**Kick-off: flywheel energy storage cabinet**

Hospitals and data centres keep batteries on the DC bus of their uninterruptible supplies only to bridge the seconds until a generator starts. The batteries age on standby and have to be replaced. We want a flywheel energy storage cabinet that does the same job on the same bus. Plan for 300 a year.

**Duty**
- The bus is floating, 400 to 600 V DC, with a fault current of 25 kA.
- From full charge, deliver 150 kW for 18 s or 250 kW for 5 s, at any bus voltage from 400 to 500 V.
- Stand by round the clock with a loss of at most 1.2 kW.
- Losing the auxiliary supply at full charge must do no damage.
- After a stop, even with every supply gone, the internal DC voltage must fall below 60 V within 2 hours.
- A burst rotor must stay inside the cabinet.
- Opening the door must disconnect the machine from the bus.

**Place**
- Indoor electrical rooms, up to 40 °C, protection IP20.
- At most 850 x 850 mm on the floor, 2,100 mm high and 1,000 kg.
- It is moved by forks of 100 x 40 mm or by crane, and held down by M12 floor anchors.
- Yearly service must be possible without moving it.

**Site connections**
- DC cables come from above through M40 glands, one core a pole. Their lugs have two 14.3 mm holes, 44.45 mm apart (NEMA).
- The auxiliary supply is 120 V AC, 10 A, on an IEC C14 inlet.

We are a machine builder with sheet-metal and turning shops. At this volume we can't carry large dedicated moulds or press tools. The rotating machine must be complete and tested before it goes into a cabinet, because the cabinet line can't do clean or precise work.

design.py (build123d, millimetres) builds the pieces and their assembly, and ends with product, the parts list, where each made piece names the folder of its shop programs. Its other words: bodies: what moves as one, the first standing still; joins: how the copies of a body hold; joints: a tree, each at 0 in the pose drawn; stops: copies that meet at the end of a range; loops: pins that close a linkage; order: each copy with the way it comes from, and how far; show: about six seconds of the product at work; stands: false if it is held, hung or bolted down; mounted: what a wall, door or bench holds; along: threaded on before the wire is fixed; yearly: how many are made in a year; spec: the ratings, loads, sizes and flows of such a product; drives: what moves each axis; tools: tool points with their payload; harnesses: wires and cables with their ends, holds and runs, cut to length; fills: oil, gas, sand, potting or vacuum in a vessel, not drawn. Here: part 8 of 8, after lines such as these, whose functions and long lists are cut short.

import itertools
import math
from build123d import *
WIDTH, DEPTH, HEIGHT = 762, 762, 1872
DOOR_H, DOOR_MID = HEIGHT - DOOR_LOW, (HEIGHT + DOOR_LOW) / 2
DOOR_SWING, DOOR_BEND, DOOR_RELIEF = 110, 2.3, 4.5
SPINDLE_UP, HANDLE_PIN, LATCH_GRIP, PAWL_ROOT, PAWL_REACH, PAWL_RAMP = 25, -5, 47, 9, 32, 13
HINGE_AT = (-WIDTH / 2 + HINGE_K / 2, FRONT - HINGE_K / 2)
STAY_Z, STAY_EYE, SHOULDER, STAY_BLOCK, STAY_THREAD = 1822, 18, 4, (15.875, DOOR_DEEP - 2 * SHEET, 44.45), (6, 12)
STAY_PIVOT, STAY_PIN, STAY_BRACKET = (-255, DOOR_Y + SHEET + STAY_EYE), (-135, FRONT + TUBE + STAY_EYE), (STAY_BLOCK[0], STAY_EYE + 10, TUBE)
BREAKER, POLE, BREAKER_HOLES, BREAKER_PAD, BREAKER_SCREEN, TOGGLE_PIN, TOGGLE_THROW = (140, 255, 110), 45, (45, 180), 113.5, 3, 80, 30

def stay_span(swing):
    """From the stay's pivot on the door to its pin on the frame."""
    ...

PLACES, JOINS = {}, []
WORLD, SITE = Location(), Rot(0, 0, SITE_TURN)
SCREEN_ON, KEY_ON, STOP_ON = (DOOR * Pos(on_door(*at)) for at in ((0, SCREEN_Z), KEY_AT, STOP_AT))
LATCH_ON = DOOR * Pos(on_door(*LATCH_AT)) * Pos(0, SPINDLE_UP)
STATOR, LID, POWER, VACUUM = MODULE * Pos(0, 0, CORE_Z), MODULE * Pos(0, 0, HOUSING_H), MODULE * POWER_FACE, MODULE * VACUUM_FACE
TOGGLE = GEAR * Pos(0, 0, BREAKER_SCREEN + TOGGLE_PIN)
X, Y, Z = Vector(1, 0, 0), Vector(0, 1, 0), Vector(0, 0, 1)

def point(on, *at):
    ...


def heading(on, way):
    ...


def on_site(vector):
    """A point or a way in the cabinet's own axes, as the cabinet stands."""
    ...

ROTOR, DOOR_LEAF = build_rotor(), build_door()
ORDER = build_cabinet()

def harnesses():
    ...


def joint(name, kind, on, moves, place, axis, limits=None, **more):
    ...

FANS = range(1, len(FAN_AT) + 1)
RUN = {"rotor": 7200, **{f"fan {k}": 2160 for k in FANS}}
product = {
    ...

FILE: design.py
    # A press in rotor and stator is a shrink fit, the outer piece heated and each magnet matched to the sleeve's bore
    # Glue in stator and coils is their impregnating resin, on the axial target a thread locker, under the pump's mounts a sealant
    "joins": JOINS,
    "joints": [
        joint("rotor", "hinge", "frame", "rotor", STATOR, Z),  # it floats on five controlled axes within 0.25 each way
        joint("door", "hinge", "frame", "door", Pos(*HINGE_AT, DOOR_MID), -Z, [0, DOOR_SWING], after={"latch lift": 90, "latch turn": 90}),  # with stay and cables undone it also lifts off
        joint("stay", "hinge", "door", "stay", Pos(*STAY_PIVOT, STAY_Z), Z),
        joint("latch turn", "hinge", "door", "spindle", LATCH_ON, -Z, [0, 90], after={"latch lift": 90}, holds_by=["Latch cup-1", "Latch spindle-1"]),
        joint("latch lift", "hinge", "spindle", "handle", LATCH_ON * Pos(0, 0, HANDLE_PIN), -X, [0, 90], holds_by=["Latch spindle-1", "Latch handle-1"]),
        joint("key", "hinge", "door", "key plug", KEY_ON, -Z, [0, 90], holds_by=["Key switch-1", "Key plug-1"]),
        joint("stop", "slide", "door", "button", STOP_ON, -Z, [0, 1.5], holds_by=["Stop switch-1", "Stop button-1"]),  # it doesn't latch: its own spring holds it out
        joint("breaker", "hinge", "frame", "toggle", TOGGLE, -X, [0, TOGGLE_THROW], holds_by=["Breaker case-1", "Breaker toggle-1"]),
        *[joint(f"fan {k}", "hinge", "frame", f"fan {k}", place, Z) for k, place in zip(FANS, PLACES["Fan rotor"])],
    ],
    "loops": [{"between": ["stay", "frame"], "type": "slot", "at": point(SITE, *STAY_PIN, STAY_Z - SHOULDER / 2), "axis": [0, 0, 1], "along": heading(SITE, stay_span(0))}],
    "stops": [{"joint": "door", "at": DOOR_SWING, "between": ["Door stay-1", "Shoulder screw-2"]}],
    "drives": [
        # 0.107 N m an ampere; both torques are for the seconds of a discharge, and charging takes about 13 N m
        # With losses, 3000 kJ at 160 kW end at 73 N m, and 206 kW for 11.7 s at 82; the peak of 300 kW lasts 4.7 s, down to 30,000 rpm.
        {"joint": "rotor", "by": ["Stator core-1", "Rotor sleeve-1"], "rated": 80, "peak": 100, "speed": 36000 * 6, "brake": False},
        *[{"joint": f"fan {k}", "by": [f"Fan frame-{k}", f"Fan rotor-{k}"], "rated": 0.015, "peak": 0.03, "speed": 2800 * 6, "brake": False} for k in FANS],
    ],
    "tools": [],  # it carries no work and no tool
    "stands": False,
    "mounted": ["Skid-1", "Skid-2"],  # four anchors M12 tie them to the floor, and take the torque of a rotor that seizes
    "fills": [{"in": "Housing-1", "of": "vacuum", "litres": 12}],
    # Supplies
    #   DC bus, 400 to 600 V, 750 A peak: terminal bars, breaker with its three poles in series, fuse (plus) and contactor (minus), feeder bars, link plates.
    #     Their 600 and 630 A are continuous ratings; the peak lasts 5 s.
    #   Auxiliary, 120 V AC 10 A: mains inlet, auxiliary breaker, mains supply and pump contactor.
    #   24 V DC 20 A: mains supply, or link supply (10 A, through the fuse holder, down to 200 V), joined by the diode module.
    #   24 V DC 6 A: run-down supply, from the link through a fuse holder and a contactor of its own, whatever the brake does.
    #     The voltage relay closes that contactor under 210 V; the precharge contactor's break contact opens it before the link rises.
    #     With mains, bus and gates all off, the motor feeds it through the IGBTs' diodes down to 2,200 rpm, where the rotor lands with 19 kJ.
    #   24 V DC 10 A, buffered: behind its diode the buffer module feeds only the bearing board and, through the run-down protector (1 A), voltage relay and run-down coil.
    #     Its 1 kJ carries their 57 W for 17 s: a change of supply takes 0.3 s, and a protector clears a short in 10 ms.
    #   24 V branches, each from the diode module through its protector: control board 4 A, touch panel 2 A, safety relay 1 A, brake coil 1 A.
    #     Plug-in bridges join the protectors' inputs, and their 0 V clamps.
    # Loads and inputs
    #   Motor, 230 V, 790 A at 300 kW on a bus of 520 V and 900 A on one of 400 V: six IGBT modules at 7.2 kHz, phase bars, three cables of 120 mm2, power studs, stator leads.
    #     Standing by, the gates are off but for 3 s in 100 that restore the speed, so that ripple puts under 10 W into the rotor.
    #   Bearing coils (24 V 5 A): bearing board, five twisted pairs, two hermetic connectors of 8 pins.
    #   Nine position probes, speed probe, stator thermometer: bearing board, two screened multicore cables, two hermetic connectors of 19 pins.
    #   Hub pyrometer, 4 to 20 mA: bearing board, two cores.
    #   Pump, 120 V 180 W: pump contactor, three cores of 1.5 mm2. Valve, 24 V 8 W: the control board's VALVE output, rail terminals 1 and 2.
    #   Four fans, 24 V 7 W: plus from the control board through the fan protector (2 A); fans 1 and 3 return to FANS_A at terminal 14, 2 and 4 to FANS_B at 15.
    #   Gates, collector sense and heat sink thermistors: gate drivers. Contactor coils, 24 V: control board, two cores each; the main and the precharge contactor get their plus through the safety relay.
    #   Gate drivers, current sensors, vacuum gauge, the touch panel's data: control board, one screened cable each.
    #   Link and bus voltage transducers, key switch, the breaker's auxiliary contact: control board, single wires.
    #   Stop button, door switch and the site's emergency off, two channels each: safety relay, which drops the coils of the main and the precharge contactor and blocks the gates.
    #     The shut door holds its tongue in the switch, and both channels are closed; the opening door draws it, and forces them open.
    #     The relay stays out until the key is turned off and on again, with the contactor's mirror contact closed.
    #   Brake, 36 ohms, 2.9 kW at first: brake fuse holder, brake contactor, two silicone cores of 2.5 mm2. The link is under 60 V within 100 minutes.
    #     Its coil: safety relay's break contact or the control board's first signal relay, through the second mirror contact and the resistors' cut-outs.
    #   Site: field terminals 1 to 4 emergency off, 5 and 6 the breaker's shunt trip, 7 to 9 RS-485 from the touch panel;
    #     ready (only with the breaker closed) and alarm at the clamps of their signal relays.
    #   Precharge: two 2 A fuses, resistor and precharge contactor across the main contactor; a link that fails to charge blows them. Bleed resistor: across the link.
    #   Earth: bar to frame, frame to module and to converter panel, 35 mm2; frame to door, roof, sides, back, shelf, gland plate, control plate and heat shield, 10 mm2.
    #   Each braking resistor's case has an earth lead of 2.5 mm2 to the heat shield; the cage is screwed to that shield, zinc on zinc.
    #   The inlet, the mains supply and the pump are earthed at two rail terminals.
    #   Every core in the wiring ducts is insulated for 600 V or more, whatever it carries (EN 60204-1, 13.1.3).
    "harnesses": harnesses(),
    "order": ORDER,  # between its steps the weldments are coated, and the whole rotor is finish-ground, magnetised and balanced
    "show": [
        {"move": {"latch lift": 90}, "seconds": 0.3},
        {"move": {"latch turn": 90}, "seconds": 0.3},
        {"move": {"door": DOOR_SWING}, "seconds": 1.3},
        {"move": {"breaker": TOGGLE_THROW}, "seconds": 0.8},
        {"move": {"door": 0}, "seconds": 1.1},
        {"move": {"latch turn": 0}, "seconds": 0.2},
        {"move": {"latch lift": 0}, "seconds": 0.2},
        {"move": {"key": 90}, "seconds": 0.3},
        {"move": RUN, "seconds": 1.6, "steady": True},
        {"move": {"stop": 1.5}, "seconds": 0.2},
    ],
    "spec": {
        "size": [WIDTH, DEPTH, HEIGHT], "grams": 826000,  # the rated mass, with the pump's oil
        "volts": 600, "amps": 750, "hz": 0, "ka": 25, "bil_kv": 6, "watts": 300000, "ip": 20, "cooling": "forced air",
        "watts_lost": 1000,  # standing by; at 300 kW stator and heat sinks soak up about 15 kW
        "swap": {"pull": on_site(-Y), "grip": "Floor plate-1", "release": "four floor anchors", "live": False, "tools": True},
        "loads": [{"joint": "rotor", "newton_metres": 100}, {"in": "Housing-1", "bar": 1}, {"joint": "door", "newtons": 150}],
        "hot": {"Bleed resistor-1": 90, "Precharge resistor-1": 60, "Brake resistor-1": 220, "Brake resistor-2": 220},  # 24 W all the time; 0.6 kJ at each start; a run-down
        "mates": [["Terminal bar-1", "NEMA pad 2"], ["Cranked terminal bar-1", "NEMA pad 2"], ["DIN rail-1", "DIN rail"], ["Auxiliary breaker-1", "DIN foot"],
                  ["IGBT plate-1", "module 62"], ["Heat sink-1", "sink 62"], ["Gland plate-1", "gland hole M40"], ["Gland plate-1", "gland hole M25"],
                  ["Motor lug-1", "lug M12"], ["Power stud-1", "stud M12"], ["Angle lug-1", "lug M10"], ["Earth lug-1", "lug M8"]],
    },
}
